We run aerial mapping crews who fly survey cameras from farm tracks, quarries and small clearings.
We need a tailless flying-wing drone that takes off and lands vertically and cruises on its wing.

1. Volume is 60 aircraft a year. It is a middle-priced working tool: cost matters, but not more than time in the air.
2. Payload is 1.5 kg. The usual camera weighs 420 g and looks straight down. Its body is 100 x 74 x 42.5 mm, its lens 62 mm across and 35 mm long. Each 74 mm side has two M3 holes, 28 mm apart and 14 mm above the face that carries the lens. Other payloads must be able to take its place.
3. With full payload, hover thrust must be at least 1.33 times the weight.
4. Cruise at 20 m/s, for at least 2.5 hours in all, on a 48 V battery.
5. Take-off mass with full payload: 13 kg at most.
6. Span 2.4 m at most. It must come apart by hand for a van, with no piece over 1.7 m long or 1.0 m wide.
7. It stands on level ground with the belly at least 60 mm clear, and survives touching down at 0.5 m/s.
8. Airframe, battery and payload mountings must bear 3 g.
9. It works from -10 to 40 °C, in full sun and on wet grass, but not in rain.
10. The crew changes the battery without tools. They can stop all motors from outside with everything shut, and also by radio.
11. Motors, propellers, servos and landing gear must be replaceable with hand tools.

The maker is a light-aircraft and drone workshop with machining, sheet cutting and forming, plastics, composites, printing, woodwork, finishing and electronics assembly, and the usual trade suppliers for each.

## Design

**What the brief loads onto the airframe**

I budget 6.0 kg for the empty aircraft, 5.3 kg for the battery and 0.42 kg for the camera, 11.7 kg in all. My estimate of the airframe as drawn is 7.4 kg, so it flies at about 13.1 kg with the camera and 14.2 kg with the full payload. I size for 14.2 kg, or 139 N.

At 3 g the battery presses on its floor with 5.3 x 9.81 x 3 = 156 N, and the payload pulls on its mounting with 44 N. I allow 170 N on the rear support at touchdown.

**Separate rotors for lifting and cruising**

Tilting rotors would save the cruise motor, but each would need a bearing and an actuator that must not fail in transition. One propeller would also have to serve both speeds. A lift propeller of 147 mm pitch must turn at 20 / 0.147 = 136 rev/s just to keep up with the air in cruise; one of 254 mm needs 79.

So four fixed lift rotors stand on two booms, and a pusher sits on the tail. The price is about 1.2 kg of lift motors, controllers and propellers that do nothing in cruise.

All five propellers are 432 mm across. The lift rotors stand about 868 mm apart sideways and 1,088 mm fore and aft. They lean outward 5 degrees, which adds to yaw control and raises their inner tips by 216 x sin 5° = 19 mm, away from the pusher. The remaining gap there is estimated at 16 mm.

**Enough wing for 20 m/s**

Body and wings give about 0.83 m² in plan. At 14.2 kg and 20 m/s that asks for a lift coefficient of 139 / (0.5 x 1.225 x 400 x 0.83) = 0.68. If the section reaches 1.1, the aircraft stalls near 16 m/s. The margin is thin, but more area means more span or more drag. It stays open until the stall is flown at full mass; the span could still grow towards 2.4 m.

Without a tail, balance is critical. The battery lies ahead of the camera bay, with a 15 mm foam block either before or behind it. The extra 1.08 kg of a full payload, 78 mm behind the centre of gravity, moves that centre 6 mm aft. Moving the pack 15 mm forward brings it back 5.3 x 15 / 14.2 = 5.6 mm.

**Wings that slide off**

A one-piece wing of 2,150 mm breaks the 1.7 m limit, so each wing slides on two carbon tubes. The main joiner, 20 mm outside and 16 inside, carries the bending. Each wing has about a third of the area, centred 366 mm from the joint. At 3 g that is 140 N x 0.366 m = 51 N m, or 110 MPa in the tube, before the wing's own weight relieves it. A 12 mm rear pin stands in a slot and sets only the incidence. Two over-centre latches per side keep the wing from sliding off, and a plug meets a floating socket as it closes.

**Skins, ribs and shells for sixty aircraft**

Glass or carbon sandwich skins would be lighter, but six skins on 60 aircraft mean 360 lay-ups a year. I vacuum-form ABS from 0.8 mm sheet, taken as 0.7 mm after forming. Skins this thin need close support, so in the wings 4 mm polystyrene webs run from skin to skin and give with the ABS as it warms. The skins are bonded at 40 °C, so they are taut when cooler.

Ribs, bulkheads and trays are laser-cut 3 mm plywood, slotted so that they locate each other. Pultruded carbon caps, 8 x 1 mm, carry the wing's bending beyond the joiner. Hatches, winglets, elevons, root ribs and fairings have double curves or built-in seats. They are sintered in nylon, which needs no tooling.

**Booms and lift motors**

Each boom is a 20 x 1 mm carbon tube in two aluminium clamps. A second tube inside doubles the wall from 40 mm ahead of the boom's datum to 200 mm behind it. At 52 N of rotor thrust the worst single-wall section, 454 mm from the front motor, sees 23.6 N m on 270 mm³, or 87 MPa. The slot for the boom's plug, between the clamps, is worse: with both motors at 52 N, 24 N m on about 220 mm³ of both tubes gives 109 MPa.

Milled aluminium pods hold the motors, and each pod's cover is the heat sink of the controller inside. A dowel in one clamp sets each boom's place and roll, and so both rotors' lean.

At 14.2 kg each rotor gives about 35 N in hover and needs about 0.7 N m; the motor is rated at 0.9. At 52 N it needs about 1.05 N m, inside the 1.5 N m peak but for seconds only. Both ball bearings in the motor are 5 x 11 x 5 mm; I will confirm their axial rating with the supplier.

**Pusher and elevons**

With a lift-to-drag ratio of 12, cruise drag is 139 / 12 = 11.6 N, and the long legs make it 12.1 N. The tail mounting is designed for 60 N of thrust. The motor gives 1.4 N m steady and 2.3 peak.

Each elevon needs 0.15 N m at full throw and 25 m/s. Servo arm and horn, 17 and 20.5 mm, turn the servo's 0.4 N m steady into 0.48, and its 0.75 peak into 0.90. The elevon turns on a 2 mm stainless wire, which can be drawn out at the wing root.

**Long legs and a low propeller**

Two aluminium legs stand ahead of the centre of gravity, by about 18 degrees, and a skid stands under the tail. Legs that served only the belly would leave the pusher's axis 130 mm above the ground. Its radius is 216 mm, so its disc would reach 86 mm below the feet, and a false start on the ground could throw splinters at the crew. To give the blade the 60 mm asked for under the belly, legs and skid must be at least 86 + 60 = 146 mm longer. They are 150 mm longer, and the blade clears the ground by 64 mm.

The centre of gravity is then about 295 mm up, and upright legs would cut the forward tipping angle to about 9 degrees. So the front feet stand about 50 mm further forward, which keeps the 18.

At touchdown I allow 170 N upward on a foot and half of that sideways. On a leg this is 85 N x 0.262 m = 22.3 N m on 117 mm³, or 190 MPa, in 6.35 mm sheet. Sheet of 4.76 mm would see about 330 MPa and stay bent. A foot pushed outward bends the leg most at its two screw holes: 85 N x 0.28 m = 23.8 N m on 95 mm³ gives 250 MPa, over the 240 MPa at which 6061-T6 sheet may yield. The two M3 screws are the leg's weak spot: if the aircraft drifts backwards they take about 3.1 kN each, and screws of class 12.9 shear at some 3.7 kN. The model names no class, and 8.8 would shear at 2.4 kN. So 12.9 must be specified, and the leg's head and saddle widened, with the screws further apart.

The long legs cost 0.13 kg and, with their edges rounded, about 0.5 N of drag in cruise. Square edges would cost 1.1 N.

Two drive pins clock the blade to the motor, and the controller parks it level. The pusher starts only in the air, and is run on the ground only on trestles. A false start at full thrust could still tip the aircraft onto its nose if the feet catch: 60 N x 0.28 m = 16.8 N m, against the 139 N x 0.096 m = 13.3 N m that hold it down. The controller must cap the thrust below what tips the lightest load, a limit I have yet to set.

**Power, leads and stopping**

A 12-cell, 32 Ah pack feeds a distribution board through an anti-spark plug. Heavy leads are screwed to the board in nylon guards. Those for the lift motors run through blind-mating plugs at the wing root and boom, then inside the tube. Two hoses join the nose probe to the airspeed sensor. A switch in a belly well cuts all seven control outputs, and the radio's kill command does the same. Reaching the switch puts an arm between running rotors, so it must move out near a wing tip, where a hand reaches it from outside their discs. The wing-root plug then needs more poles, as its seven small ones are taken. The switch's lead also needs a way past the boom's socket and the servo, through ribs and webs, which is still to be worked out.

**Building and servicing**

Frames, boards and leads go into the lower skins before the upper skins close them. Elevons, servos, booms, pusher, camera and wings follow, and the battery goes in last. Each servo comes out with its cover. Each pod slides off after its cover is lowered, its controller unplugged and one cross bolt drawn. The pusher comes out backwards on two screws. Most of the glued structure inside cannot be reached for repair.

**Check against the brief**

The model below doesn't yet have the moved switch, the lighter airframe, the stronger leg mounting, the canted camera, the vent baffles or the stiffer main hatch, and can't be released without them.

1. 60 a year: the processes suit it. Cost: not costed.
2. Camera and 1.5 kg payload: the camera fits; another payload brings its own belly cover. Looking straight down: missed in cruise, as the camera sits square to a body that flies nose up. That angle must be worked out, and the cover's cheeks canted to match. Mounting strength to be tested.
3. Hover thrust: not shown yet. By calculation it is 4 x 52 / 139 = 1.5, but the front pair carries 52% of the weight and reaches its 52 N first, at about 1.44. That is 8% over 1.33, on estimates; thrust and mass must be measured.
4. Endurance: to be tested. Drag of 12.1 N at 20 m/s and 60% efficiency take 403 W, say 420 W with avionics. With 80% of 1,536 Wh usable and three minutes' hover at 2.5 kW, that gives about 2.6 hours.
5. Take-off mass: missed, at about 14.2 kg against 13. With the usual camera it is about 13.1. The empty aircraft must come down to 13 - 5.3 - 1.5 = 6.2 kg, and where the 1.2 kg is to be saved has still to be worked out.
6. Span: met, 2,150 mm against 2,400. Largest piece: met; a wing with its boom is about 1.52 x 0.88 m, against 1.7 x 1.0. Parting by hand: met, with two latches a side.
7. Belly clearance: met, about 224 mm at its lowest, against 60. Touchdown: open, as an outward drift may bend a leg for good. With the wider head it is to be tested, also with a drift, which tries the legs' screws and screw holes and the skid's nylon socket. A dead pusher controller can leave the blade down, but still 64 mm clear.
8. 3 g: the joiner is worked above; the whole load path is to be proved by loading.
9. Climate: to be tested. The belly vents are open, and need baffles against spray. The main hatch's sides may lift 1.0 mm in a 2 g pull, more than the seal's 0.6 mm squeeze, so it can leak for a moment; it needs stiffer ribs or catches at its sides.
10. Battery change: met, with hand-turned catches, straps and a plug. Stopping: met by radio, but missed by hand, as it takes an arm between the rotors.
11. Replacement with hand tools: met for all the listed items. Motors and servos are described above; a lift propeller comes off on two screws, the pusher's on one nut, a leg on two screws and the skid on one bolt.

Elevon free play is estimated at 0.35 degrees, and is to be measured.

design.py (build123d, millimetres) builds the pieces and their assembly, and ends with product, the parts list, where each made piece names the folder of its shop programs. Part 1 of 4:

FILE: design.py
"""Flying wing VTOL drone: blended body, two wings with winglets and elevons, four lift rotors on two booms, one pusher."""
import math
from collections import defaultdict, namedtuple
from functools import cache

from build123d import *


# ---------------------------------------------------------------- sizes
# Airframe: x to the left wing tip, y from the nose aft, z up from the parting plane of the skins.
NOSE_HEIGHT, INCIDENCE, DIHEDRAL = 307, 1.5, 2.3  # the height keeps the pusher's blade 64 off the ground
SKIN_SHEET, SKIN = 0.8, 0.7
BOND, GLUE = 0.08, 0.1  # half the bond line between two skins; the bond line under a skin
INSIDE = SKIN + GLUE
EDGE_LAND = 0.45  # each skin's thickness at the trailing edge
SEAM_LAP, SEAM_WALL, NOSE_SEAM_END, TAIL_SEAM_START = 6, 1.8, 212, 760  # the strips behind the body's seam
PLY, SLOT_PLAY = 3, 0.2
PILOT, TAPPING_CLEAR, M3_CLEAR, LEAD_IN = 1.7, 2.4, 3.4, 0.6  # holes for the 2.2 tapping screws and for M3

# Body lines at every BODY_STEP from the centre: leading edge, trailing edge, and height and depth at a third of the chord.
BODY_STEP = 25
BODY_ROWS = [(0, 975, 65, 69), (8, 912, 63, 68), (24, 830, 59, 64), (50, 774, 52, 57), (85, 734, 44, 47), (125, 708, 37, 36),
             (166, 692, 33, 29), (200, 684, 31, 25), (228, 681, 30, 23), (248, 685, 29, 22), (262, 692, 28, 22)]
ROOT_X, NOSE_CUT, TAIL_Y = 200, 3, 908
POD_FORM = {1: (0.5, 0.35), -1: (0.5, 0.2)}  # power of the run-out and taper of the centre section's upper and lower side
FOIL_FORM = {1: (1.1, 0.15), -1: (0.9, 0)}  # the same for the wing, whose camber is reflexed

# Hatches and covers; an outline is its corners (x, y, radius).
HATCH_WALL, HATCH_GAP, LEDGE, FLANGE, FRAME_DEPTH = 1.05, 0.4, 7, 8, 2.4
Hatch = namedtuple("Hatch", "front corners catch")
HATCHES = {"Main": Hatch(126, ((103, 126, 102), (103, 466, 45), (-103, 466, 45), (-103, 126, 102)), 442),
           "Rear": Hatch(612, ((92, 612, 20), (25, 844, 16), (-25, 844, 16), (-92, 612, 20)), 820)}
HATCH_TAB, FRONT_CATCH_V, HATCH_LIFT = (34, 14), 2, 30
# Each hatch shuts on foam tape (width, thickness), which lies so far inside the seam in a groove of the ledge and is squeezed 30%
SEAL, SEAL_INSET, SEAL_GROOVE, LEDGE_DEPTH, COAMING = (3, 2), 1.5, (3.6, 1.4), 3.6, (1.5, 9)
# The hatches' ribs: their places, and their width and depth at the ends and under the crown
HATCH_RIBS, HATCH_RIB = {"Main": (150, 190, 230, 275, 325, 370, 420), "Rear": (630,)}, (1.8, 7, 15)
HATCH_SPINE, HATCH_RAIL = (2.4, 6, 12), (1.5, 33)  # the spine's width and its depth at the catches and over the battery; the side rails' width and lowest z
CATCH_BARREL, CATCH_FLANGE, CATCH_SHANK, CATCH_GRIP, CATCH_CAM, STRIKER_V = 8, 0.8, 5, 7, (4, 10, 2), 5.6
CATCH_TURNS = {"Front": 90, "Rear": 180}  # where the keyway lies that lets the cam through the hatch
CATCH_OVAL, CATCH_ROOM = (26, 9), 11  # the flange that roofs the keyway, and half the gap in the ledge at a front catch
# The beams that carry the strikers: half their length, and how far they reach from the opening
STRIKER_BEAMS = {"Main": ((36, 23.9), (56, 9.9)), "Rear": ((36, 26.9), (14, 9.5))}
CAMERA_Y, CAMERA, CAMERA_Z, LENS = 526, (100, 74, 42.5), -26, (62, 35)  # a full-frame survey camera, in a bay behind the battery
PAYLOAD_OPENING, PAYLOAD_LEDGE = tuple((x, CAMERA_Y + y, 8) for x, y in ((68, -42), (68, 42), (-68, 42), (-68, -42))), 3
PAYLOAD_SCREWS, PAYLOAD_SEAT = [(x, CAMERA_Y + y) for x in (61, -61) for y in (27, -27)], -46
CAMERA_SCREWS = [(CAMERA_Y + y, CAMERA_Z + 14) for y in (14, -14)]
VENTS, VENT = [(-14, 150), (0, 150), (14, 150), (-9, 815), (9, 815)], (32, 7)  # cooling air, in under the nose and out under the tail
GPS_Y, GPS_D, GPS_HEIGHT, GPS_Z, GPS_SCREW_X = 540, 66, 14, 54, 29.5
DECK_RIBS, DECK_RIB = (52, 84), (1.6, 9)  # under the skin over the camera bay
ANTENNA_AT, ANTENNA_WAY, ANTENNA_LENGTH, ANTENNA_HOLE = (96, 671), (131, 40, 42), 143, 12
ANTENNA_BASE, ANTENNA_SEAT, SMA, SMA_LENGTH = 24, 8, 6.35, 6  # SMA jack, 1/4-36
PROBE_D, PROBE_LENGTH, PROBE_RISE = 6, 116, 2
PROBE_TAIL, PITOT_BARB, STATIC_BARB, STATIC_HOLES = -24, (0, 0, -34), (9, 0, -31), 72

# Inside the body
BULKHEAD_Y = {"Nose": 99, "Front": 185, "Middle": 476, "Rear": 582, "Tail": 728}
FLOOR_Z, FLOOR_TAB, KEEL_X = -50, (20, 20), 45
BATTERY, BATTERY_PAD, STRAP, STRAP_Y = (150, 210, 84), 2, (20, 1.2), (250, 350)
BATTERY_HANDLE, BATTERY_OUTLET, BATTERY_OUTLET_X = (80, 20, 12), (22, 14, 8.4), -56
# The foam block stands ahead of the battery with a light camera and behind it with the full payload; either way the
# centre of gravity lies 448 behind the nose, 19 ahead of the neutral point and 20 ahead of the middle of the rotors.
TRIM_BLOCK, BAY_Y = (120, 15, 32), BULKHEAD_Y["Front"] + PLY
BATTERY_Y, BATTERY_Z = BAY_Y + TRIM_BLOCK[1], FLOOR_Z + PLY + BATTERY_PAD
BATTERY_STOP_Y, BATTERY_OUTLET_Y, BATTERY_SOCKET_Y = BATTERY_Y + BATTERY[1] + 0.2, BATTERY_Y + 188, BULKHEAD_Y["Middle"] - 6
BULKHEAD_TENON = (-12, 15)
BATTERY_PLUG, BATTERY_PLUG_GRIP, BATTERY_PLUG_Z, BATTERY_POLES, BATTERY_SOCKET_SCREW_X = (28, 13, 18), 36, 42, 7, 19
TRAY_Z, TRAY_END, TRAY_TAB, TAIL_KEEL_X, TAIL_KEEL_END, TAIL_HALVING_Z = -22, 887, (50, 30), 19.5, 856, -37
# The longerons run from the middle bulkhead in along the rear hatch; places on them are (run, z).
LONGERON_X, LONGERON_ANGLE, LONGERON_LENGTH, LONGERON_TENON, LONGERON_HALVING_Z = 141, 16, 272, 20, -14
LONGERON_WINDOW, LONGERON_HOLES = (14, 76, -8, 16, 6), ((140, 0, 16), (168, 0, 16), (196, 11.5, 6), (222, -2, 14), (250, -2, 14))
BOARD, BOARD_Y, STACK, STANDOFFS = (100, 78, 1.6), 659, [(x, y) for x in (27, -27) for y in (644, 690)], (10, 25)
BOARD_Z, BOARD_CORNER = TRAY_Z + PLY + STANDOFFS[0], 4
DECK_Z, DECK = BOARD_Z + BOARD[2] + STANDOFFS[1], (68, 90)
POLE_PITCH = 14
HEAVY_PAIRS = {"battery": (0, 629, -90), "left wing": (43, 645, 0), "right wing": (-43, 645, 180), "pusher": (0, 691, 90)}  # middle, and the way that the lugs point
TERMINALS = {**{name: [(x + s * POLE_PITCH / 2, y) if heading % 180 else (x, y - s * POLE_PITCH / 2) for s in (1, -1)] for name, (x, y, heading) in HEAVY_PAIRS.items()},
             "left regulator": [(44, 670), (44, 674.6)], "right regulator": [(-44, 670), (-44, 674.6)]}
SENSE_SOCKET, TERMINAL_POST, RING_LUG, RING_HOLE, SPRING_WASHER = (-42, 689), (10, 7), (9, 1, 7.5, 16), 4.3, (4.3, 9, 0.5)
TERMINAL_PIN, TERMINAL_HOLE, TERMINAL_PITCH = 1.1, 1.85, 4.435  # the eight pins of an M4 REDCUBE terminal
TERMINAL_PINS = [(i * TERMINAL_PITCH, j * TERMINAL_PITCH) for i in (-1, 0, 1) for j in (-1, 0, 1) if i or j]
GUARD_WALL, GUARD_PLAY, GUARD_REACH, GUARD_HEIGHT, GUARD_SCREW_X = 1.3, 0.2, 19, 15, 12
AUTOPILOT, AUTOPILOT_Y, AUTOPILOT_PAD = (44, 85, 13), 681, 3
BOARD_TOP, TRAY_TOP, AUTOPILOT_Z = BOARD_Z + BOARD[2], TRAY_Z + PLY, DECK_Z + PLY + AUTOPILOT_PAD
# Keyed plugs: width, height, length inside and outside the socket, grams, and kind. No two supplies take the same one.
Plug = namedtuple("Plug", "width height inside outside grams kind")
PLUGS = {"Signal": Plug(6.3, 4.2, 3, 4, 0.2, "JST GH, 4 poles of 1 A, 1.25 pitch"), "Serial": Plug(8.8, 4.2, 3, 4, 0.3, "JST GH, 6 poles of 1 A, 1.25 pitch"),
         "Supply": Plug(14, 5, 4, 5, 0.6, "6 poles of 3 A, 2.0 pitch, three to a lead"), "Servo rail": Plug(10.2, 5.2, 5, 8, 1, "XT30, 2 poles of 15 A"),
         "Wing": Plug(20, 5.8, 4, 5, 1, "JST XH, 7 poles of 3 A, 2.5 pitch"), "Servo": Plug(8, 2.8, 3, 4, 0.4, "3 poles of 3 A, 2.54 pitch"),
         "Phase": Plug(13, 5.4, 5, 7, 2, "3 poles of 40 A peak"), "Controller": Plug(12, 5.4, 6, 7, 3, "latching, 2 poles of 40 A peak and 2 signal poles"),
         "Pusher": Plug(14, 9, 6, 10, 4, "3 poles of 60 A and 3 signal poles")}
# The autopilot's sockets: how far along its face, which way that face looks, and the plug.
PORTS = {"GPS": (0, -90, "Serial"), "left sensor": (13, -90, "Signal"), "right sensor": (-13, -90, "Signal"), "pusher": (0, 90, "Signal"),
         "left radio": (12, 90, "Serial"), "right radio": (-12, 90, "Signal"), "switch": (-34, 0, "Signal"), "camera": (-34, 180, "Signal"),
         "left supply": (-21, 0, "Supply"), "right supply": (-21, 180, "Servo rail"), "left wing": (-1, 0, "Wing"), "right wing": (-1, 180, "Wing"), "board": (18, 180, "Signal")}
PORT_Z, PLUG_GRIP = AUTOPILOT_Z + 5, 0.02
REGULATOR, REGULATOR_AT = (33, 55, 13), (70, 618)
RADIO, RADIO_AT, RECEIVER, RECEIVER_AT = (28, 53, 11), (24, 730), (26, 47, 14), (-24, 728)
AIRSPEED, AIRSPEED_BARB, AIRSPEED_BARB_X, SENSOR_Z = (24, 8, 18), 10, (-4, 4), 6
COMPASS, COMPASS_Y, COMPASS_Z = (20, 20, 8), 48, -13  # in the nose, 130 from the pack and 330 from its terminals
SWITCH_AT, SWITCH_WELL, SWITCH_PANEL, SWITCH_THREAD, SWITCH_LENGTH = (118, 262, -29), 20, 2, 12, 18  # under the left shoulder, 240 outside the nearest rotor disc
PUSHER_ESC, PUSHER_ESC_Y, TIE_Y = (32, 60, 16), 794, (786, 812)
SKID_Y, SKID_TOP, SKID_SCREW_Z, SKID_SOCKET = 760, -30, -58, (14, 31, -63)  # third leg, under the tail, which the ground clearance calls for
FIREWALL, FIREWALL_D, FIREWALL_LENGTH, FIREWALL_SLOT, FIREWALL_SCREWS, FIREWALL_SCREW_Z = 3, 42, 18, 29, (894, 901), -26
FIREWALL_BORE, FIREWALL_BOLT_HOLE, GROMMET_WALL = 15, 4.5, 0.8
PUSHER_Z, PUSHER_HUB, PROPELLER_WASHER, DRIVE_PIN, DRIVE_PIN_X = -2, 12, (8.4, 24, 2), (3, 6), 9

# Wing joint
Joiner = namedtuple("Joiner", "y z d bore reach")
# The main joiner carries the bending. The rear one is the incidence pin: it stands in a slot, so that the two needn't agree in pitch.
JOINERS = {"Main": Joiner(462, 7, 20, 16, 413), "Rear": Joiner(574, 0, 12, 10, 222)}
INCIDENCE_SLOT, CONNECTOR_FLOAT = (14, 12.2), 0.8
SLEEVE_WALL, ROOT_FLANGE, ROOT_WEB, ROOT_WINDOWS = 1, 12, 2, [(286, 2, 56, 22), (372, 4, 88, 26)]
CONNECTOR_Y, CONNECTOR_Z, CONNECTOR_SCREW_Y, CONNECTOR_RECESS, CONNECTOR_BODY = 512, 1, 20.5, 4.5, (32, 12, 16)
LATCH_Y, LATCH_WIDTH, LATCH_PADS, LATCH_SCREWS, KEEPER_SCREWS = (329, 570), 13, (42, 21), (-34, -15), ((14.5, 3), (14.5, -3))
LATCH_SHEET, HOOK_Y, BAIL_Z, BAIL_WIRE = 0.8, 7, 2.6, 1.6
LUG_SHEET, LUG_LENGTH, LUG_HEIGHT = 1.52, 68, 13
LUG_SCREWS, LUG_PLAY, LUG_X = ((443, 17), (484, 15)), 0.5, ROOT_X + 0.2

# Wing, from its root: x along the span.
LE_SWEEP, TE_SWEEP = 28.4, 14.7
TIP_X, TIP_HEIGHT, TIP_DEPTH = 826, 14, 9
SKIN_START, SKIN_END, SPIGOT, TIP_WINDOWS = 4, 764, 12, ((662, 700), (703, 750), (753, 812))
WINGLET_BEND_X, WINGLET_RADIUS, WINGLET_ANGLE, WINGLET_WALL = 821, 20, 71, 0.95
# Winglet lines along its developed span from SKIN_END: station, leading edge, trailing edge, inner and outer thickness.
WINGLET_ROWS = [(44, 665, 893, 14, 9), (62, 677, 899, 12, 9), (83, 710, 908, 8, 7), (124, 754, 933, 6, 6),
                (168, 804, 961, 5, 5), (188, 834, 973, 4, 4), (198, 866, 978, 2, 2)]
SPAR_Y, SPAR_SWEEP, SPAR_START, SPAR_LENGTH, CAP, HALVING_Z = 341, 25.2, 22, 804, (8, 1), 2
ELEVON_START, ELEVON_CHORD, HINGE_SWEEP, ELEVON_THROW, ELEVON_GAP = 271, 56, 16, 25, 1.8
ELEVON_NOSE, ELEVON_WALL, SKIN_EDGE, REAR_SPAR_V = (7.2, 5.1), 0.85, -3.2, -11
KNUCKLES, KNUCKLE, KNUCKLE_HEIGHT, HINGE_WIRE, ELEVON_RIBS = (30, 255, 480), 6, 5.5, 2, range(30, 500, 75)
# Only the middle knuckle locates the elevon; the others float, as nylon grows 0.7 on their 225 in 30 K
KNUCKLE_FLOAT, HINGE_BUSH, HINGE_FUNNEL, WIRE_GUIDE = (2, 0.3, 2), (3, 4), (7, 3), (3.2, 2.2)
WIRE_START_X, WIRE_GRIP, WIRE_POINT, WIRE_HOOK, WIRE_BEND = 1.3, 9, 0.5, 14, 3
# Each panel's first and last station, and its webs' places in per cent of the chord; the last inner one runs on to the stub rib
WEB, WEB_BRIDGE, TRAILING_WEB_END = 4, 4, 264
WEBS = {"Inner": (26, 204, (11, 18, 32, 39.5, 47, 54, 61, 68.5, 76, 91)), "Outer": (254, 748, (15, 33.5, 42, 50, 58, 66, 74))}
# Their windows, for the joiner's sleeve, the leads and the servo: from station to station, and from z to z
WEB_WINDOWS = {("Inner", 3): [(164, 230, -12.5, 12)], ("Inner", 4): [(93, 162, -10, 14), (194, 220, 8, 16)], ("Inner", 5): [(10, 88, -7, 17), (122, 188, 0, 16)],
               ("Inner", 6): [(54, 116, -4, 8), (134, 184, -2, 5)], ("Inner", 7): [(10, 78, -4, 5)],
               ("Outer", 3): [(416, 484, -30, -5)], ("Outer", 4): [(409, 478, -30, 5)], ("Outer", 5): [(402, 471, -30, 5)]}
BOOM_WEB_NOTCHES, BOOM_WEB_HOLE = ((474, 536, 0), (485, 525, 18), (579, 601, -12)), (554, 1, 10)  # over plug seat, socket and saddle, and for the servo's lead
NOSE_STRIP_END, NOSE_STRIP_WALL = 0.12, 1
SERVO_AT, SERVO_ARM, HORN_SHEET, CLEVIS, PIN_HOLE, PUSHROD = (165, -95, -3.5), 17, 1.52, 22, 2.03, 70
CLEVIS_WIDTH, CLEVIS_PIN, CLEVIS_CLIP = 6, (2, 7.6, 3.5, 0.8), (1.5, 4, 0.4)  # the pin, its length and its head; DIN 6799
SERVO, SERVO_FRONT, SERVO_LUG_U, SERVO_LUG_V = (31.1, 28.5, 13), -3, -12, (-24.7, 10.2)
SERVO_OPENING, SERVO_RIM = ((11, -36, 6), (11, 22, 6), (-44, 22, 6), (-44, -36, 6)), 4.5
SERVO_WAVES = (7, 14, 11)  # the servo's lead snakes between two webs, so that it comes out with the cover: bends, their step and their swing
SERVO_COVER_SCREWS = [(u, v) for u in (6.5, -39.5) for v in (17.5, -31.5)]
# Ribs: station, and windows (y, z, length, height)
RIBS = {1: (105, [(348, 4, 48, 18), (422, 4, 15, 14), (CONNECTOR_Y + 2, 2, 48, 20), (578, 2, 54, 12)]),
        2: (209.5, [(378, 2, 26, 14), (505, 12, 28, 8), (505, -4, 40, 12), (546, 1, 24, 14), (635, 0, 44, 10)]),
        3: (248.5, [(505, 3, 64, 24), (563, 1, 24, 14), (642, 0, 54, 12)]),
        4: (375, [(477, 3, 46, 14), (568, 4, 66, 20), (640, 2, 56, 12)]),
        5: (505, [(542, 3, 42, 10), (625, 3, 64, 16), (695, 2, 50, 9)]),
        6: (635, [(612, 3, 30, 7), (682, 3, 58, 11), (738, 3, 32, 6)])}

# Booms: from a point 10 behind the front clamp, on the boom's axis.
BOOM_AT, BOOM_D, BOOM_WALL, MOTOR_Y = (229, 418, -33), 20, 1, (-494, 594)
ROTOR_CANT = 5  # the lift rotors lean outward, for yaw, and to lift their tips away from the pusher's
LINER_Y, LINER_BORE, SEAT_WALL, BOOM_END = (-40, 200), 16, 0.9, (48, 5)
CLAMP_Y, CLAMP_WIDTH, CLAMP_LENGTH, CLAMP_SPLIT, CLAMP_SCREW_X = (-10, 172), 36, 18, 0.4, 14
DOWEL, DOWEL_GRIP, DOWEL_Y = (3, 6), 0.02, {1: CLAMP_Y[0], -1: CLAMP_Y[1]}  # in the left wing's front saddle and the right wing's rear one, so that a boom fits one way only
SADDLE_BASE, SADDLE_HEIGHT, SADDLE_POST, SADDLE_SCREWS, LEG_SCREWS = 14, 35, 7, ((5, 30), (-5, 30)), ((5.5, 7), (-5.5, 7))
CAP_WALL, CAP_EAR, INSIDE_RADIUS = 3, 8, 3.5
CLAMP_TAP, LEG_TAP, COVER_TAP = 10.5, 6, 6.5
BOOM_PLUG, BOOM_PLUG_Y, BOOM_PLUG_Z, BOOM_SLOT = (14, 34, 12), 505, 35, (50, 12)
LEG_SHEET, LEG_WIDTH, LEG_FOOT, LEG_RAKE, SKID_RAKE = 6.35, 21, 12, -53, -2
# Fairing lines: y, half width, top.
FAIRING_ROWS = [(-128, 13, 14), (-116, 19, 24), (-96, 26, 32), (-72, 29, 35), (-20, 29, 34), (100, 28, 32), (180, 25, 30), (228, 14, 28)]
FAIRING_BOTTOM, FAIRING_MID, FAIRING_WALL = -9, 8, 1.1
POD_D, POD_HEIGHT, POD_WALL, POD_TOP, POD_CHAMFER = 58, 24, 2.5, 2.5, 1  # to hold neck and controller
POD_SHOULDER, NECK_D, NECK_END, NECK_SEAT, NECK_SCREW_Y, NECK_PASSAGE = 36, 23, 88, 38, 78, 16
POD_SHAFT_HOLE, NECK_PLAY, NECK_SCREW_HOLE = 11, 0.1, 3.2
POD_BOSS_X, POD_BOSS, POD_CORNER, COVER_D, COVER_SHEET = 23, 7, 4.2, 55, 1.21
LIFT_ESC, LIFT_ESC_SCREW_X, PHASE_SOCKET, CONTROLLER_SOCKET = (30, 42, 11), 10, (8.5, -12, 3), (0, 15, -3)
LEAD_WAVES = (14, 19, 6.5)  # the controller's leads snake in the boom, which lets the cover come down 30: bends, their step and their swing

# Outrunners: bell diameter, height, base, ball bearing (bore, outside, width), its inner ring, E-clip (groove, outside, thickness),
# bolt circle, thread, and vents (radius, length, width)
Motor = namedtuple("Motor", "d height base bearing ring clip circle thread vent")
MOTORS = {"Lift": Motor(54, 32, 4, (5, 11, 5), 6.9, (4, 9, 0.7), 25, 3, (18, 15, 7)),
          "Pusher": Motor(46, 41, 6, (8, 16, 5), 10.6, (7, 14, 0.9), 30, 4, (15.5, 15, 6.6))}
BELL_WALL, BELL_HUB, MAGNET, AIR_GAP, TEETH, POLES = 2, 6, 1.5, 0.5, 12, 14
# Propellers of 17 inches; blade lines: radius, chord.
PROPELLER_D, LIFT_PITCH, PUSHER_PITCH, LIFT_HUB, PROPELLER_PLATE, PROPELLER_SCREW_X = 432, 147, 254, 6, 1.9, 6
BLADE_ROWS = [(8, 16), (26, 17), (48, 32), (75, 38), (120, 33), (170, 24), (204, 18), (PROPELLER_D / 2 - 0.3, 9)]
PARKED = {"front left": 107, "front right": 98, "rear left": 85, "rear right": 102}
CLOCKWISE = ("front left", "rear right")


# ---------------------------------------------------------------- small helpers
def sin(a):
    return math.sin(math.radians(a))


def cos(a):
    return math.cos(math.radians(a))


def tan(a):
    return math.tan(math.radians(a))


def block(x0, x1, y0, y1, z0, z1):
    return Solid.make_box(abs(x1 - x0), abs(y1 - y0), abs(z1 - z0), Plane((min(x0, x1), min(y0, y1), min(z0, z1))))


def rod(a, b, d, d_end=None):
    a, b = Vector(a), Vector(b)
    plane = Plane(a, z_dir=b - a)
    return Solid.make_cone(d / 2, d_end / 2, (b - a).length, plane) if d_end else Solid.make_cylinder(d / 2, (b - a).length, plane)


def post(x, y, z0, z1, d):
    return rod((x, y, z0), (x, y, z1), d)


def outline(corners, grow=0.0):
    """A polygon of (x, y, radius), grown by so much all round."""
    with BuildSketch() as sketch:
        with BuildLine():
            Polyline(*[c[:2] for c in corners], close=True)
        make_face()
        for x, y, radius in corners:
            if radius:
                fillet(sketch.vertices().sort_by_distance((x, y, 0))[0], radius)
        if grow:
            offset(amount=grow)
    return sketch.face()


def rectangle(x0, x1, y0, y1, radius):
    return outline([(x1, y0, radius), (x1, y1, radius), (x0, y1, radius), (x0, y0, radius)])


def disc(x, y, d):
    return Pos(x, y) * Face(Wire.make_circle(d / 2))


def stadium(x, y, length, width, angle=0):
    with BuildSketch() as sketch:
        with Locations((x, y)):
            SlotOverall(length, width, rotation=angle)
    return sketch.face()


def prism(face, z0, z1):
    return Solid.extrude(Pos(0, 0, z0) * face, (0, 0, z1 - z0))


def facing(point, way):
    return Plane(point, z_dir=way).location


def quarters(circle):
    return [(circle / 2 * cos(a), circle / 2 * sin(a)) for a in (45, 135, 225, 315)]


def mirrored(piece):
    """The right-hand piece to a left-hand one."""
    with BuildPart() as part:
        add(piece.mirror(Plane.YZ))
    return part.part


# ---------------------------------------------------------------- lines of the airframe
def faired(rows, x):
    """The row at x on smooth curves through rows whose first value is their station."""
    k = max(0, min(len(rows) - 2, sum(r[0] <= x for r in rows) - 1))
    before, a, b, after = rows[max(k - 1, 0)], rows[k], rows[k + 1], rows[min(k + 2, len(rows) - 1)]
    h = b[0] - a[0]
    t = (x - a[0]) / h
    return [(1 + 2 * t) * (1 - t) ** 2 * a[i] + t * t * (3 - 2 * t) * b[i] + h * t * (1 - t) ** 2 * (b[i] - before[i]) / (b[0] - before[0])
            + h * t * t * (t - 1) * (after[i] - a[i]) / (after[0] - a[0]) for i in range(1, len(a))]


def body_lines(x):
    """Leading edge, trailing edge, height, depth, and how far the section has turned from the wing's into the centre's."""
    rows = [(k * BODY_STEP, *BODY_ROWS[abs(k)]) for k in range(-1, len(BODY_ROWS))]
    return (*faired(rows, abs(x)), cos(90 * min(abs(x) / ROOT_X, 1)) ** 2)


def wing_lines(x):
    le, te, height, depth, _ = body_lines(ROOT_X)
    return le + x * tan(LE_SWEEP), te + x * tan(TE_SWEEP), height + (TIP_HEIGHT - height) * x / TIP_X, depth + (TIP_DEPTH - depth) * x / TIP_X, 0


def winglet_lines(x):
    rows = [(0, *wing_lines(SKIN_END)[:4]), *WINGLET_ROWS]
    return (*faired(rows, x), 0)


def surface_z(lines, x, y, side):
    """Height of the outside above (side 1) or below (side -1) the parting plane."""
    le, te, height, depth, pod = lines(x)
    power, taper = (w + (c - w) * pod for w, c in zip(FOIL_FORM[side], POD_FORM[side]))
    form = lambda s: math.sqrt(s) * ((1.004 - s) ** power - 0.004 ** power) * (1 - taper * s)
    s = min(max((y - le) / (te - le), 0), 1)
    return side * (BOND + (height if side > 0 else depth) * form(s) / form(1 / 3) + EDGE_LAND * math.sqrt(s))


def surface_point(lines, x, t, side, inset=0.0, flat=True):
    """The point at t (0 at the leading edge, 1 at the trailing edge), inset below the outside; flat keeps it in the plane x."""
    def at(x, t):
        le, te = lines(x)[:2]
        y = le + (te - le) * (0.45 * (1 - cos(180 * t)) + 0.1 * (1 - cos(90 * t)))
        return Vector(x, y, surface_z(lines, x, y, side))
    if not inset:
        return at(x, t)
    out = (at(x + 0.5, t) - at(x - 0.5, t)).cross(at(x, min(t + 0.002, 1)) - at(x, max(t - 0.002, 0))).normalized() * side
    return at(x, t) - (Vector(0, out.Y, out.Z) / (1 - out.X ** 2) if flat else out) * inset


def half_section(lines, x, side, inset, skirt, flat=True):
    """One side of the section at x, closed along the parting, or skirt beyond it."""
    points = [surface_point(lines, x, k / 20, side, inset, flat) for k in range(21)]
    nose, tail = points[0], points[-1]
    feet = [Vector(p.X, p.Y, side * (BOND - skirt)) for p in (tail, nose)[:2 if skirt else 1]]
    return Wire([Edge.make_spline(points, parameters=list(range(21))), *Wire.make_polygon([tail, *feet, nose], close=False).edges()])


def whole_section(lines, x, inset=0.0, end=1.0):
    """Both sides of the section at x, cut off square at t = end."""
    points = [surface_point(lines, x, abs(k) / 16 * end, 1 if k >= 0 else -1, inset) for k in range(16, -17, -1)]
    points[16] = Vector(x, points[16].Y, 0)
    return Wire([Edge.make_spline(points, parameters=list(range(33))), Edge.make_line(points[-1], points[0])])


@cache
def body_half(side, inset=0.0, skirt=0.0, lines=body_lines):
    """What lies deeper than inset under the body's upper or lower side; it runs on a little past the wing joints."""
    reach = ROOT_X + (12 if inset else 6)
    return Solid.make_loft([half_section(lines, reach * k / 20, side, inset, skirt, abs(k) == 20) for k in range(-20, 21)])


@cache
def wing_half(side, inset=0.0, skirt=0.0):
    past = 8 if inset else 0
    return Solid.make_loft([half_section(wing_lines, x, side, inset, skirt) for x in (SKIN_START - past, SKIN_END + past)], ruled=True)


def wing_core(x0, x1, inset=0.0, end=1.0, lines=wing_lines):
    return Solid.make_loft([whole_section(lines, x, inset, end) for x in (x0, x1)], ruled=True)


def winglet_core(stations, lines=winglet_lines):
    """The wing tip as it turns up into the winglet."""
    sections = []
    for run in stations:
        straight, arc = WINGLET_BEND_X - SKIN_END, WINGLET_RADIUS * math.radians(WINGLET_ANGLE)
        turn = WINGLET_ANGLE * min(max((run - straight) / arc, 0), 1)
        place = Pos(WINGLET_BEND_X, 0, WINGLET_RADIUS) * Rot(0, -turn, 0) * Pos(-straight - arc * turn / WINGLET_ANGLE, 0, -WINGLET_RADIUS)
        sections.append(place * whole_section(lines, run))
    return Solid.make_loft(sections)


def hollowed(lines, wall):
    """The lines of the room inside a printed shell."""
    def inner(x):
        le, te, height, depth, pod = lines(x)
        return le + 3 * wall, te - 14 * wall, height - wall, depth - wall, pod
    return inner


def under_skin(lines, x, y, side, inset=INSIDE):
    """Height of what is bonded under the skin."""
    slopes = [surface_z(lines, x + dx, y + dy, side) - surface_z(lines, x - dx, y - dy, side) for dx, dy in ((0.5, 0), (0, 0.5))]
    return surface_z(lines, x, y, side) - side * inset * math.hypot(1, *slopes)


def profile(stations, height):
    """The face of a rib or frame between the skins, cut square at both ends; height(station, side)."""
    upper, lower = ([Vector(s, height(s, side)) for s in stations] for side in (1, -1))
    return Face(Wire([Edge.make_spline(upper), Edge.make_line(upper[-1], lower[-1]), Edge.make_spline(lower[::-1]), Edge.make_line(lower[0], upper[0])]))


def spaced(a, b, count):
    return [a + (b - a) * k / count for k in range(count + 1)]


def bulkhead_profile(y, thickness, reach):
    return profile(spaced(-reach, reach, 32), lambda x, side: side * min(side * under_skin(body_lines, x, v, side) for v in (y, y + thickness)))


def body_layer(side, face, top, bottom):
    """What lies between two depths under the body's outside, within an outline."""
    return (body_half(side, top, 6 * bool(top)) & prism(face, side * 2, side * 90)) - body_half(side, bottom, 6)


def body_plug(y0, y1):
    """All the room inside the body between two stations."""
    upper, lower = (body_half(side, INSIDE, 6) & block(-60, 60, y0, y1, 0, side * 60) for side in SIDES)
    return upper + lower


def half_width(y, above, below):
    """How far out the room inside the body still reaches so far above and below the parting."""
    inner, outer = 0, ROOT_X
    while outer - inner > 0.005:
        x = (inner + outer) / 2
        inner, outer = (x, outer) if under_skin(body_lines, x, y, 1) > above and under_skin(body_lines, x, y, -1) < -below else (inner, x)
    return inner


def mirrored_outline(points):
    """The face between a curve and its mirror image across x = 0."""
    left, right = ([Vector(s * x, y) for x, y in points] for s in SIDES)
    return Face(Wire([Edge.make_spline(left), Edge.make_line(left[-1], right[-1]), Edge.make_spline(right[::-1]), Edge.make_line(right[0], left[0])]))


def seam_strips(y0, y1):
    """On both sides, behind the body's seam: each skin is bonded to them with a lap, and a groove along the seam takes the glue."""
    plan = lambda height, less: mirrored_outline([(half_width(y, height, height) - less, y) for y in spaced(y0 - 1, y1 + 1, 12)])
    upper, lower = (body_half(side, INSIDE, 6) & block(-ROOT_X, ROOT_X, y0, y1, side * 0.4, side * SEAM_LAP) for side in SIDES)
    web = prism(plan(0.4, 1.2), -0.4, 0.4) & block(-ROOT_X, ROOT_X, y0, y1, -1, 1)
    return upper.fuse(web, lower) - prism(plan(SEAM_LAP, SEAM_WALL), -20, 20)


def wing_layer(face, top, bottom):
    """The same under the wing's lower side."""
    return (wing_half(-1, top, 6 * bool(top)) & prism(face, -2, -40)) - wing_half(-1, bottom, 6)


def on_top(x, y, lift=0.0):
    """The frame that lies on the body's upper side."""
    slope_x, slope_y = (surface_z(body_lines, x + dx, y + dy, 1) - surface_z(body_lines, x - dx, y - dy, 1) for dx, dy in ((0.5, 0), (0, 0.5)))
    return Plane((x, y, surface_z(body_lines, x, y, 1)), x_dir=(1, 0, slope_x), z_dir=(-slope_x, -slope_y, 1)).location * Pos(0, 0, lift)


def hinge_y(x, v=0.0):
    """Where a line that lies v behind the elevon's hinge crosses the wing station x."""
    return wing_lines(ELEVON_START)[1] - ELEVON_CHORD + (x - ELEVON_START) * tan(HINGE_SWEEP) + v / cos(HINGE_SWEEP)


def spar_height(run, side):
    """Where a spar cap's outer face lies, so far along the spar."""
    edges = [(SPAR * Pos(across, run)).position for across in (-CAP[0] / 2, CAP[0] / 2)]
    return side * min(side * under_skin(wing_lines, p.X, p.Y, side) for p in edges)


def web_line(panel, number):
    """A web's frame, with y along it, its sweep, and its first and last station."""
    start, end, shares = WEBS[panel]
    y0, y1 = (le + (te - le) * shares[number - 1] / 100 for le, te, *_ in map(wing_lines, (0, TIP_X)))
    sweep = math.degrees(math.atan2(y1 - y0, TIP_X))
    return Pos(0, y0, 0) * Rot(0, 0, sweep - 90), sweep, start, TRAILING_WEB_END if y0 > hinge_y(0) else end


def web_numbers():
    return [(panel, number) for panel, (_, _, shares) in WEBS.items() for number in range(1, len(shares) + 1)]


def web_height(frame, run, side):
    edges = [(frame * Pos(s * WEB / 2, run)).position for s in SIDES]
    return side * min(side * under_skin(wing_lines, p.X, p.Y, side) for p in edges)


def crosses_rib(panel, number, x):
    frame, sweep, start, end = web_line(panel, number)
    return start < x < end and (frame * Pos(0, x / cos(sweep))).position.Y < hinge_y(x)


def port(name):
    """A socket of the autopilot, in the body's frame, with z outward."""
    along, heading, _ = PORTS[name]
    x, y = (along, sin(heading) * AUTOPILOT[1] / 2) if heading % 180 else (cos(heading) * AUTOPILOT[0] / 2, along)
    return Pos(x, AUTOPILOT_Y + y, PORT_Z) * Rot(0, 0, heading + 90) * Rot(90, 0, 0)


def latch_frame(y):
    slope = surface_z(body_lines, ROOT_X - 20, y + 0.5, 1) - surface_z(body_lines, ROOT_X - 20, y - 0.5, 1)
    height = max(surface_z(body_lines, x, y, 1) for x in (ROOT_X, ROOT_X - LATCH_PADS[0])) + 0.2
    return Pos(ROOT_X, y, height) * Rot(math.degrees(math.atan(slope)), 0, 0)


# ---------------------------------------------------------------- frames, on the left side
SIDES = (1, -1)
BODY = Pos(0, 0, NOSE_HEIGHT) * Rot(-INCIDENCE, 0, 0)
WING = Pos(ROOT_X, 0, 0) * Rot(0, -DIHEDRAL, 0)  # in the body's frame, as are the next nine
CONNECTOR = Pos(ROOT_X, CONNECTOR_Y, CONNECTOR_Z)
LATCHES = [latch_frame(y) for y in LATCH_Y]
CATCHES = {name: {"Front": on_top(0, hatch.front - FRONT_CATCH_V, 0.3) * Rot(0, 0, 180), "Rear": on_top(0, hatch.catch, 0.3)} for name, hatch in HATCHES.items()}
ANTENNA = facing(on_top(*ANTENNA_AT).position, ANTENNA_WAY)
PROBE = Rot(90 - PROBE_RISE, 0, 0)
INLET = Pos(0, BATTERY_SOCKET_Y, BATTERY_PLUG_Z) * Rot(90, 0, 0)
PUSHER = Pos(0, TAIL_Y, PUSHER_Z) * Rot(-90, 0, 0)
LONGERON = Pos(LONGERON_X, BULKHEAD_Y["Middle"] + PLY, 0) * Rot(0, 0, LONGERON_ANGLE)
GUARDS = {name: Pos(x, y, BOARD_TOP) * Rot(0, 0, heading) for name, (x, y, heading) in HEAVY_PAIRS.items()}
BODY_IN_WING = WING.inverse()  # in the wing's frame, as are the next six
SPAR = Pos(0, SPAR_Y, 0) * Rot(0, 0, SPAR_SWEEP - 90)
ELEVON = Pos(ELEVON_START, hinge_y(ELEVON_START), 0) * Rot(0, 0, HINGE_SWEEP)
SERVO_SHAFT = ELEVON * Pos(*SERVO_AT)
MOUNT = Pos(*BOOM_AT) * Rot(INCIDENCE, 0, 0)
LEG = MOUNT * Pos(CLAMP_WIDTH / 2 + LEG_SHEET / 2, CLAMP_Y[0], 0)
FLAT_SERVO = ELEVON * Pos(*SERVO_AT[:2])
BOOM = BODY * WING * MOUNT  # level
BOOM_JOINT = Pos(0, BOOM_PLUG_Y - BOOM_AT[1], BOOM_PLUG_Z)  # in the boom's frame, as are the pods
PODS = {end: Pos(0, y, 0) * Rot(0, DIHEDRAL + ROTOR_CANT, 0) * Rot(0, 0, turn) for end, y, turn in zip(("front", "rear"), MOTOR_Y, (0, 180))}
CONTROLLER_PORT = Pos(*CONTROLLER_SOCKET) * Rot(-90, 0, 0)  # in the pod's frame, as are the next two
PHASE_PORT = Pos(*PHASE_SOCKET) * Rot(-90, 0, 0)
CONTROLLER = Pos(0, 0, COVER_SHEET - POD_HEIGHT / 2)
PUSHER_PORT = Pos(8, PUSHER_ESC_Y + PUSHER_ESC[1] / 2, TRAY_TOP + PUSHER_ESC[2] / 2) * Rot(-90, 0, 0) * Rot(0, 0, 90)  # in the body's frame
SERVO_PORT = Pos(0, sum(SERVO_LUG_V) / 2, SERVO_FRONT - SERVO[0]) * Rot(180, 0, 0)  # in the servo's frame
ELEVON_LENGTH = (SKIN_END - ELEVON_START) / cos(HINGE_SWEEP)
WIRE_START = (WIRE_START_X - ELEVON_START) / cos(HINGE_SWEEP)
WIRE_LENGTH = round(ELEVON_LENGTH - WIRE_START) - 2
PUSHROD_W = SERVO_AT[2] - SERVO_ARM


# ---------------------------------------------------------------- skins, vacuum-formed and routed
# They are bonded to their frames at 40 C, so that they stand taut when it is cooler and, on their webs, lie flat up to about 60 C.
def hatch_outline(name, less=0.0):
    """With the tab that carries the front catch."""
    half, front = HATCH_TAB[0] / 2 - less, HATCHES[name].front
    return outline(HATCHES[name].corners, -less).fuse(rectangle(-half, half, front - HATCH_TAB[1] + less, front + 20, max(3.5 - less, 0.5))).face()


def hatch_band(name, inset, width):
    return (hatch_outline(name, inset) - hatch_outline(name, inset + width)).face()


def catch_flange(end):
    return stadium(0, 0, *CATCH_OVAL, CATCH_TURNS[end] - 90)


def upper_body_openings():
    hatches = [hatch_outline(name) for name in HATCHES]
    reach = LATCH_PADS[0] + 1
    latches = [stadium(s * ROOT_X, y, 2 * reach, LATCH_WIDTH + 2) for s in SIDES for y in LATCH_Y]
    antennas = [disc(s * ANTENNA_AT[0], ANTENNA_AT[1], ANTENNA_HOLE) for s in SIDES]
    return [*hatches, disc(0, GPS_Y, GPS_D + 1), *antennas, *latches]


def skid_socket_outline(grow=0.0):
    half, reach = SKID_SOCKET[0] / 2 + grow, SKID_SOCKET[1] / 2 + grow
    return rectangle(-half, half, SKID_Y - reach, SKID_Y + reach, 3 + grow)


def lower_body_openings():
    screws = stadium(0, sum(FIREWALL_SCREWS) / 2, FIREWALL_SCREWS[1] - FIREWALL_SCREWS[0] + 8, 8, 90)
    return [outline(PAYLOAD_OPENING), skid_socket_outline(0.5), disc(*SWITCH_AT[:2], SWITCH_WELL), screws, *(stadium(x, y, *VENT, 90) for x, y in VENTS)]


def wing_openings(side):
    inner, outer = ELEVON_START, SKIN_END + 20
    elevon = outline([(inner, hinge_y(inner, SKIN_EDGE), 1.7), (outer, hinge_y(outer, SKIN_EDGE), 0), (outer, hinge_y(outer, 60), 0), (inner, hinge_y(inner, 66), 0)])
    if side > 0:
        return [elevon, *(stadium(0, y, 2 * LATCH_PADS[1] + 5, LATCH_WIDTH + 2) for y in LATCH_Y)]
    x, across, along = BOOM_AT[0], CLAMP_WIDTH / 2 + 1.5, CLAMP_LENGTH / 2 + 2
    clamps = [rectangle(x - across, x + across, BOOM_AT[1] + y - along, BOOM_AT[1] + y + along, 3.5) for y in CLAMP_Y]
    return [elevon, *clamps, rectangle(x - 10, x + 10, BOOM_PLUG_Y - 30, BOOM_PLUG_Y + 30, 3.5), FLAT_SERVO * outline(SERVO_OPENING)]


def body_skin(side, openings):
    with BuildPart() as part:
        add(body_half(side))
        add(body_half(side, SKIN, 6), mode=Mode.SUBTRACT)
        add(block(-ROOT_X, ROOT_X, NOSE_CUT, TAIL_Y, -90, 90), mode=Mode.INTERSECT)
        add([prism(face, -90, 90) for face in openings], mode=Mode.SUBTRACT)
    return part.part


def make_upper_body_skin():
    return body_skin(1, upper_body_openings())


def make_lower_body_skin():
    return body_skin(-1, lower_body_openings())


@cache
def wing_skin(side):
    with BuildPart() as part:
        add(wing_half(side))
        add(wing_half(side, SKIN, 6), mode=Mode.SUBTRACT)
        add([prism(face, -40, 40) for face in wing_openings(side)], mode=Mode.SUBTRACT)
    return part.part


def make_left_upper_skin():
    return wing_skin(1)


def make_left_lower_skin():
    return wing_skin(-1)


def make_right_upper_skin():
    return mirrored(wing_skin(1))


def make_right_lower_skin():
    return mirrored(wing_skin(-1))


# ---------------------------------------------------------------- body shells and fittings, sintered nylon
def hatch(name):
    """Lifts off when both catches are turned."""
    (width, reach, _), (spine, shallow, deep), ribs, half = CATCH_CAM, HATCH_SPINE, HATCH_RIBS[name], HATCH_RIB[0] / 2
    start, stop, within = HATCHES[name].front + 2, HATCHES[name].catch - 4, outline(HATCHES[name].corners, -LEDGE - 1.5)
    crown = lambda y: surface_z(body_lines, 0, y, 1)
    with BuildPart() as part:
        add(body_layer(1, hatch_outline(name, HATCH_GAP), 0, HATCH_WALL))
        add(body_layer(1, rectangle(-spine / 2, spine / 2, start, stop, 0), 0.5, shallow))
        for y in ribs:  # they hold the sides down on the seal against the suction over the crown
            across = (within & rectangle(-ROOT_X, ROOT_X, y - half, y + half, 0)).face()
            add(body_layer(1, across, 0.6, HATCH_RIB[1]))
            add(body_half(1, 2, 6) & prism(across, crown(y) - HATCH_RIB[2], 90))
        if name == "Main":  # a deeper spine, and a rail on each side of the battery, carry the ribs to the catches
            belly = [(start + 2, crown(start) - shallow + 1, 0), *((y, crown(y) - deep, 0) for y in ribs), (stop - 8, crown(stop) - shallow + 1, 0)]
            add(across_joint(outline(belly + [(y, crown(y) - 3, 0) for y, _, _ in belly[::-1]]), -spine / 2, spine / 2))
            band = within - outline(HATCHES[name].corners, -LEDGE - 1.5 - HATCH_RAIL[0])
            for rail in (band & rectangle(-ROOT_X, ROOT_X, ribs[0] - half, ribs[-1] + half, 0)).faces():
                add(body_half(1, 0.6, 6) & prism(rail, HATCH_RAIL[1], 90))
        for end, catch in CATCHES[name].items():
            add(catch * (post(0, 0, 0.5 - CATCH_GRIP, 0, 14) & block(-8, 8, -8, STRIKER_V - HATCH_GAP, -9, 1)))
            add(catch * prism(catch_flange(end), -0.25 - HATCH_WALL, 0))
            keyway = Rot(0, 0, CATCH_TURNS[end]) * block(-width / 2 - 0.3, width / 2 + 0.3, 0, reach + 0.4, -9, 2)
            add([catch * post(0, 0, -9, 2, CATCH_BARREL + 0.3), catch * keyway], mode=Mode.SUBTRACT)
    return part.part


def hatch_frame(name):
    """Bonded under the skin and to the bulkheads that it reaches: the hatch's ledge with the groove for its seal, and the strikers of its catches"""
    (front, corners, _), ((front_half, ahead), (rear_half, behind)) = HATCHES[name], STRIKER_BEAMS[name]
    rear = max(y for _, y, _ in corners)
    beams = [rectangle(-front_half, front_half, front - ahead, front - 1, 6), rectangle(-rear_half, rear_half, rear - LEDGE - 2, rear + behind, 3)]
    with BuildPart() as part:
        add(body_layer(1, outline(corners, FLANGE), INSIDE, FRAME_DEPTH))
        add(body_layer(1, hatch_outline(name, -0.5), 1.6, LEDGE_DEPTH))
        if name == "Rear":  # a coaming, as the tail's bending presses on these edges
            add(body_layer(1, outline(corners, COAMING[0] - LEDGE), 2, COAMING[1]))
        add([body_layer(1, beam, INSIDE, 5) for beam in beams])
        add(prism(outline(corners, -LEDGE), 0, 90), mode=Mode.SUBTRACT)
        add([body_half(1, 1.6, 6) & catch * block(-7, 7, STRIKER_V, 22, -CATCH_GRIP, 1) for catch in CATCHES[name].values()])
        add(prism(hatch_outline(name), 2, 90) - body_half(1, HATCH_WALL + 0.05, 6), mode=Mode.SUBTRACT)
        groove = hatch_band(name, SEAL_INSET - (SEAL_GROOVE[0] - SEAL[0]) / 2, SEAL_GROOVE[0])
        add(prism(groove, 2, 90) - body_half(1, HATCH_WALL + SEAL_GROOVE[1], 6), mode=Mode.SUBTRACT)
        add(CATCHES[name]["Front"] * block(-CATCH_ROOM, CATCH_ROOM, -18, STRIKER_V, -14, 4), mode=Mode.SUBTRACT)
    return part.part


def make_main_hatch():
    return hatch("Main")


def make_rear_hatch():
    return hatch("Rear")


def make_main_hatch_frame():
    return hatch_frame("Main")


def make_rear_hatch_frame():
    return hatch_frame("Rear")


def make_hatch_seal(name):
    """Bought tape, laid all round outside both catches; drawn at its free thickness"""
    floor = HATCH_WALL + SEAL_GROOVE[1]
    with BuildPart() as part:
        add(body_layer(1, hatch_band(name, SEAL_INSET, SEAL[0]), floor - SEAL[1], floor))
    return part.part


def make_payload_frame():
    with BuildPart() as part:
        add(body_layer(-1, outline(PAYLOAD_OPENING, FLANGE), INSIDE, FRAME_DEPTH))
        add([prism(outline(PAYLOAD_OPENING, -PAYLOAD_LEDGE), -90, 0), block(-90, 90, 0, BULKHEAD_Y["Middle"] + PLY + 0.1, -90, 0)], mode=Mode.SUBTRACT)
        for x, y in PAYLOAD_SCREWS:
            way = math.copysign(1, x)
            add(body_half(-1, 1.6, 6) & block(x - way * 4.5, x + way * 13, y - 4.5, y + 4.5, -80, PAYLOAD_SEAT + 6))
        add(prism(outline(PAYLOAD_OPENING), -90, -2) - body_half(-1, HATCH_WALL + 0.1, 6), mode=Mode.SUBTRACT)
        add([block(x - 4.9, x + 4.9, y - 5, y + 5, -80, PAYLOAD_SEAT) for x, y in PAYLOAD_SCREWS], mode=Mode.SUBTRACT)
        add([post(x, y, -80, 0, 4) for x, y in PAYLOAD_SCREWS], mode=Mode.SUBTRACT)
    return part.part

def make_payload_cover():
    """The belly cover is the payload plate: the camera stands between its cheeks, and another payload brings a cover of its own"""
    inner = CAMERA[0] / 2 + 0.1
    with BuildPart() as part:
        add(body_layer(-1, outline(PAYLOAD_OPENING, -HATCH_GAP), 0, HATCH_WALL))
        cheeks = [block(s * inner, s * (inner + 2.4), CAMERA_Y - 31, CAMERA_Y + 31, -80, CAMERA_Z + 20) for s in SIDES]
        bosses = [post(x, y, -80, PAYLOAD_SEAT, 9) for x, y in PAYLOAD_SCREWS]
        webs = [block(math.copysign(inner, x), x, y - 2.5, y + 2.5, -80, PAYLOAD_SEAT - 0.4) for x, y in PAYLOAD_SCREWS]
        for solids in (cheeks, webs, bosses):
            add(body_half(-1, 0.5, 6) & Compound(solids))
        add(Plane.YZ.location * prism(stadium(CAMERA_Y, CAMERA_Z - 8, 40, 24), -inner - 3, inner + 3), mode=Mode.SUBTRACT)
        add([post(x, y, -80, PAYLOAD_SEAT - 2, 6.4) for x, y in PAYLOAD_SCREWS], mode=Mode.SUBTRACT)
        add([post(x, y, -80, 0, M3_CLEAR) for x, y in PAYLOAD_SCREWS], mode=Mode.SUBTRACT)
        add([rod((-inner - 3, y, z), (inner + 3, y, z), M3_CLEAR) for y, z in CAMERA_SCREWS], mode=Mode.SUBTRACT)
        add(post(0, CAMERA_Y, -80, -50, LENS[0] + 2), mode=Mode.SUBTRACT)
    return part.part


def make_gps_seat():
    """Its ribs run from bulkhead to bulkhead, and keep the skin over the camera bay from buckling"""
    half, front, rear = DECK_RIB[0] / 2, BULKHEAD_Y["Middle"] + PLY + 0.2, BULKHEAD_Y["Rear"] - 0.2
    with BuildSketch() as ribs:
        add([rectangle(s * x - half, s * x + half, front, rear, 0) for s in SIDES for x in DECK_RIBS])
        add(rectangle(-DECK_RIBS[-1], DECK_RIBS[-1], GPS_Y - half, GPS_Y + half, 0))
    with BuildPart() as part:
        add(body_layer(1, ribs.face(), INSIDE, DECK_RIB[1]))
        add(body_half(1, INSIDE, 6) & post(0, GPS_Y, GPS_Z - 3, 80, GPS_D + 12))
        add([post(s * GPS_SCREW_X, GPS_Y, GPS_Z - 6, GPS_Z - 1, 6) for s in SIDES])
        add(post(0, GPS_Y, GPS_Z, 80, GPS_D + 0.4), mode=Mode.SUBTRACT)
        add(post(0, GPS_Y, 0, 80, 48), mode=Mode.SUBTRACT)
        add([post(s * GPS_SCREW_X, GPS_Y, 0, 80, PILOT) for s in SIDES], mode=Mode.SUBTRACT)
    return part.part


@cache
def make_left_antenna_base():
    with BuildPart() as part:
        add(on_top(*ANTENNA_AT) * prism(rectangle(-11, 11, -9.5, 9.5, 4), -3, 3.5))
        add(ANTENNA * rod((0, 0, -3), (0, 0, ANTENNA_BASE), 13, 9))
        add(body_half(1, -0.05, 6), mode=Mode.SUBTRACT)
        add([ANTENNA * post(0, 0, ANTENNA_SEAT, ANTENNA_BASE + 1, SMA + 0.25), ANTENNA * post(0, 0, -12, ANTENNA_SEAT + 1, 4.5)], mode=Mode.SUBTRACT)
    return part.part


def make_right_antenna_base():
    return mirrored(make_left_antenna_base())


def make_nose_cap():
    """The tip of the nose, with the probe's socket, the compass's shelf and the strips behind the seam; a piece of its own"""
    face = NOSE_CUT - 0.12
    with BuildPart() as part:
        sections = [Wire.make_ellipse(14.6 * f, 8.8 * f, Plane.XZ.offset(0.6 - face * f * f)) for f in (0.5, 0.65, 0.82, 1)]
        add([Solid.make_loft(sections), Solid.extrude(Face(sections[-1]), (0, 0.6, 0))])
        add(body_plug(face, 14))
        add(rod((0, 6, 0), (0, 15, 0), 10, 24), mode=Mode.SUBTRACT)
        add(seam_strips(14, NOSE_SEAM_END))
        add(body_half(-1, INSIDE, 6) & block(-0.7, 0.7, 13, COMPASS_Y + 8, COMPASS_Z, -60))
        add(prism(rectangle(-11, 11, COMPASS_Y - 11, COMPASS_Y + 11, 2), COMPASS_Z - 1.6, COMPASS_Z))
        add([PROBE * post(0, 0, -18, 0, PROBE_D + 5), PROBE * rod((0, 0, -1), (0, 0, 7), PROBE_D + 5.5, PROBE_D + 2)])
        add(PROBE * post(0, 0, -20, 8, PROBE_D + 0.1), mode=Mode.SUBTRACT)
    return part.part


def make_tail_ring():
    """Bonded in the tail cone and to the tray's end, with the strips behind the seam; the firewall slides in from behind against its shoulder"""
    start, shoulder, end, bore = TRAY_END + 0.1, TAIL_Y - FIREWALL_LENGTH, TAIL_Y - FIREWALL, FIREWALL_D + 0.2
    along = lambda y0, y1, *d: rod((0, y0, PUSHER_Z), (0, y1, PUSHER_Z), *d)
    with BuildPart() as part:
        add(body_plug(start, end))
        add(seam_strips(TAIL_SEAM_START, start))
        add([along(start - 0.5, end, FIREWALL_D - 4), along(shoulder, end, bore), along(end - LEAD_IN, end, bore, bore + 2 * LEAD_IN)], mode=Mode.SUBTRACT)
        for y in FIREWALL_SCREWS:
            add([post(0, y, -50, PUSHER_Z, 3.2), post(0, y, -50, FIREWALL_SCREW_Z, 6.4)], mode=Mode.SUBTRACT)
    return part.part


def make_switch_seat():
    """A well in the belly: a finger reaches the safety switch from outside, and the ground doesn't"""
    x, y, z = SWITCH_AT
    with BuildPart() as part:
        add(body_layer(-1, disc(x, y, SWITCH_WELL + 2 * FLANGE), INSIDE, FRAME_DEPTH))
        add(body_half(-1, 1.6, 6) & post(x, y, -60, z + SWITCH_PANEL, SWITCH_WELL + 3))
        add([post(x, y, -60, z, SWITCH_WELL), post(x, y, -60, 0, SWITCH_THREAD + 0.3)], mode=Mode.SUBTRACT)
    return part.part


def make_skid_socket():
    """Between the tray and the belly, and out through it, so that the skid is changed from outside"""
    with BuildPart() as part:
        add(body_layer(-1, rectangle(-16, 16, SKID_Y - 26, SKID_Y + 26, 6), INSIDE, FRAME_DEPTH))
        add(prism(skid_socket_outline(), SKID_SOCKET[2], TRAY_Z - 1))
        add(prism(rectangle(-14, 14, SKID_Y - 20, SKID_Y + 20, 4), TRAY_Z - 2, TRAY_Z))
        add(block(-LEG_SHEET / 2 - 0.2, LEG_SHEET / 2 + 0.2, SKID_Y - LEG_WIDTH / 2 - 0.2, SKID_Y + LEG_WIDTH / 2 + 0.2, -70, SKID_TOP), mode=Mode.SUBTRACT)
        add(rod((-9, SKID_Y, SKID_SCREW_Z), (9, SKID_Y, SKID_SCREW_Z), M3_CLEAR), mode=Mode.SUBTRACT)
    return part.part


# ---------------------------------------------------------------- wing joint, sintered nylon
def along_joiner(joiner, x0, x1, d):
    return rod((x0, joiner.y, joiner.z), (x1, joiner.y, joiner.z), d)


def across_joint(face, x0, x1):
    return Plane.YZ.location * prism(face, x0, x1)


def root_fittings(way, latch_screws):
    """What a root rib has, in the body's frame, on the body's (-1) or the wing's side (1) of the joint: what stands on it, and what is cut."""
    face, reach, sleeved = ROOT_X + way, LATCH_PADS[way > 0], [JOINERS["Main"]] if way > 0 else JOINERS.values()
    added = [along_joiner(j, face, ROOT_X + way * 15, j.d + 2 * SLEEVE_WALL + 4) for j in sleeved]
    added += [CONNECTOR * block(way, way * 13, -26, 26, -9.5, 9.5)]
    added += [frame * (prism(stadium(0, 0, 2 * reach, LATCH_WIDTH), -7, 0) & block(way * 0.05, way * 60, -9, 9, -9, 1)) for frame in LATCHES]
    cut = [along_joiner(j, ROOT_X - 3 * way, ROOT_X + way * 50, j.d + 0.3) for j in sleeved]
    cut += [along_joiner(j, ROOT_X + way * 3, ROOT_X + way * 50, j.d + 2 * SLEEVE_WALL + 0.1) for j in sleeved]
    mouth = LUG_X + LUG_SHEET if way > 0 else ROOT_X
    cut += [rod((mouth - way * 2, j.y, j.z), (mouth + way * LEAD_IN, j.y, j.z), j.d + 0.3 + 2 * (2 + LEAD_IN), j.d + 0.3) for j in sleeved]
    across, high = (size / 2 + (0.2 if way > 0 else CONNECTOR_FLOAT) for size in CONNECTOR_BODY[:2])
    cut += [CONNECTOR * block(-way, way * CONNECTOR_RECESS, -24.7, 24.7, -7.2, 7.2), CONNECTOR * block(-way, way * 20, -across, across, -high, high)]
    cut += [CONNECTOR * rod((0, s * CONNECTOR_SCREW_Y, 0), (way * 14, s * CONNECTOR_SCREW_Y, 0), PILOT) for s in SIDES]
    cut += [frame * post(x, y, -8, 1, PILOT) for frame in LATCHES for x, y in latch_screws]
    cut += [across_joint(stadium(*window), ROOT_X - 6, ROOT_X + 6) for window in ROOT_WINDOWS]
    return added, cut


@cache
def make_left_body_rib():
    added, cut = root_fittings(-1, [(x, 0) for x in LATCH_SCREWS])
    added += [across_joint(disc(y, z, 6.5), ROOT_X - 8, LUG_X) for y, z in LUG_SCREWS]
    cut += [across_joint(disc(y, z, PILOT), ROOT_X - 9, ROOT_X + 1) for y, z in LUG_SCREWS]
    y, (low, high) = BULKHEAD_Y["Middle"], BULKHEAD_TENON
    cut.append(block(ROOT_X - ROOT_WEB - 1, ROOT_X + 1, y - SLOT_PLAY / 2, y + PLY + SLOT_PLAY / 2, low - SLOT_PLAY / 2, high + SLOT_PLAY / 2))
    with BuildPart() as part:
        add(Solid.make_loft([whole_section(body_lines, x, INSIDE, 0.92) for x in spaced(ROOT_X - ROOT_FLANGE, ROOT_X, 3)]))
        add(Solid.make_loft([whole_section(hollowed(body_lines, 2), x, 0, 0.8) for x in spaced(ROOT_X - ROOT_FLANGE - 1, ROOT_X - ROOT_WEB, 3)]), mode=Mode.SUBTRACT)
        add(added)
        add(cut, mode=Mode.SUBTRACT)
    return part.part


def make_right_body_rib():
    return mirrored(make_left_body_rib())
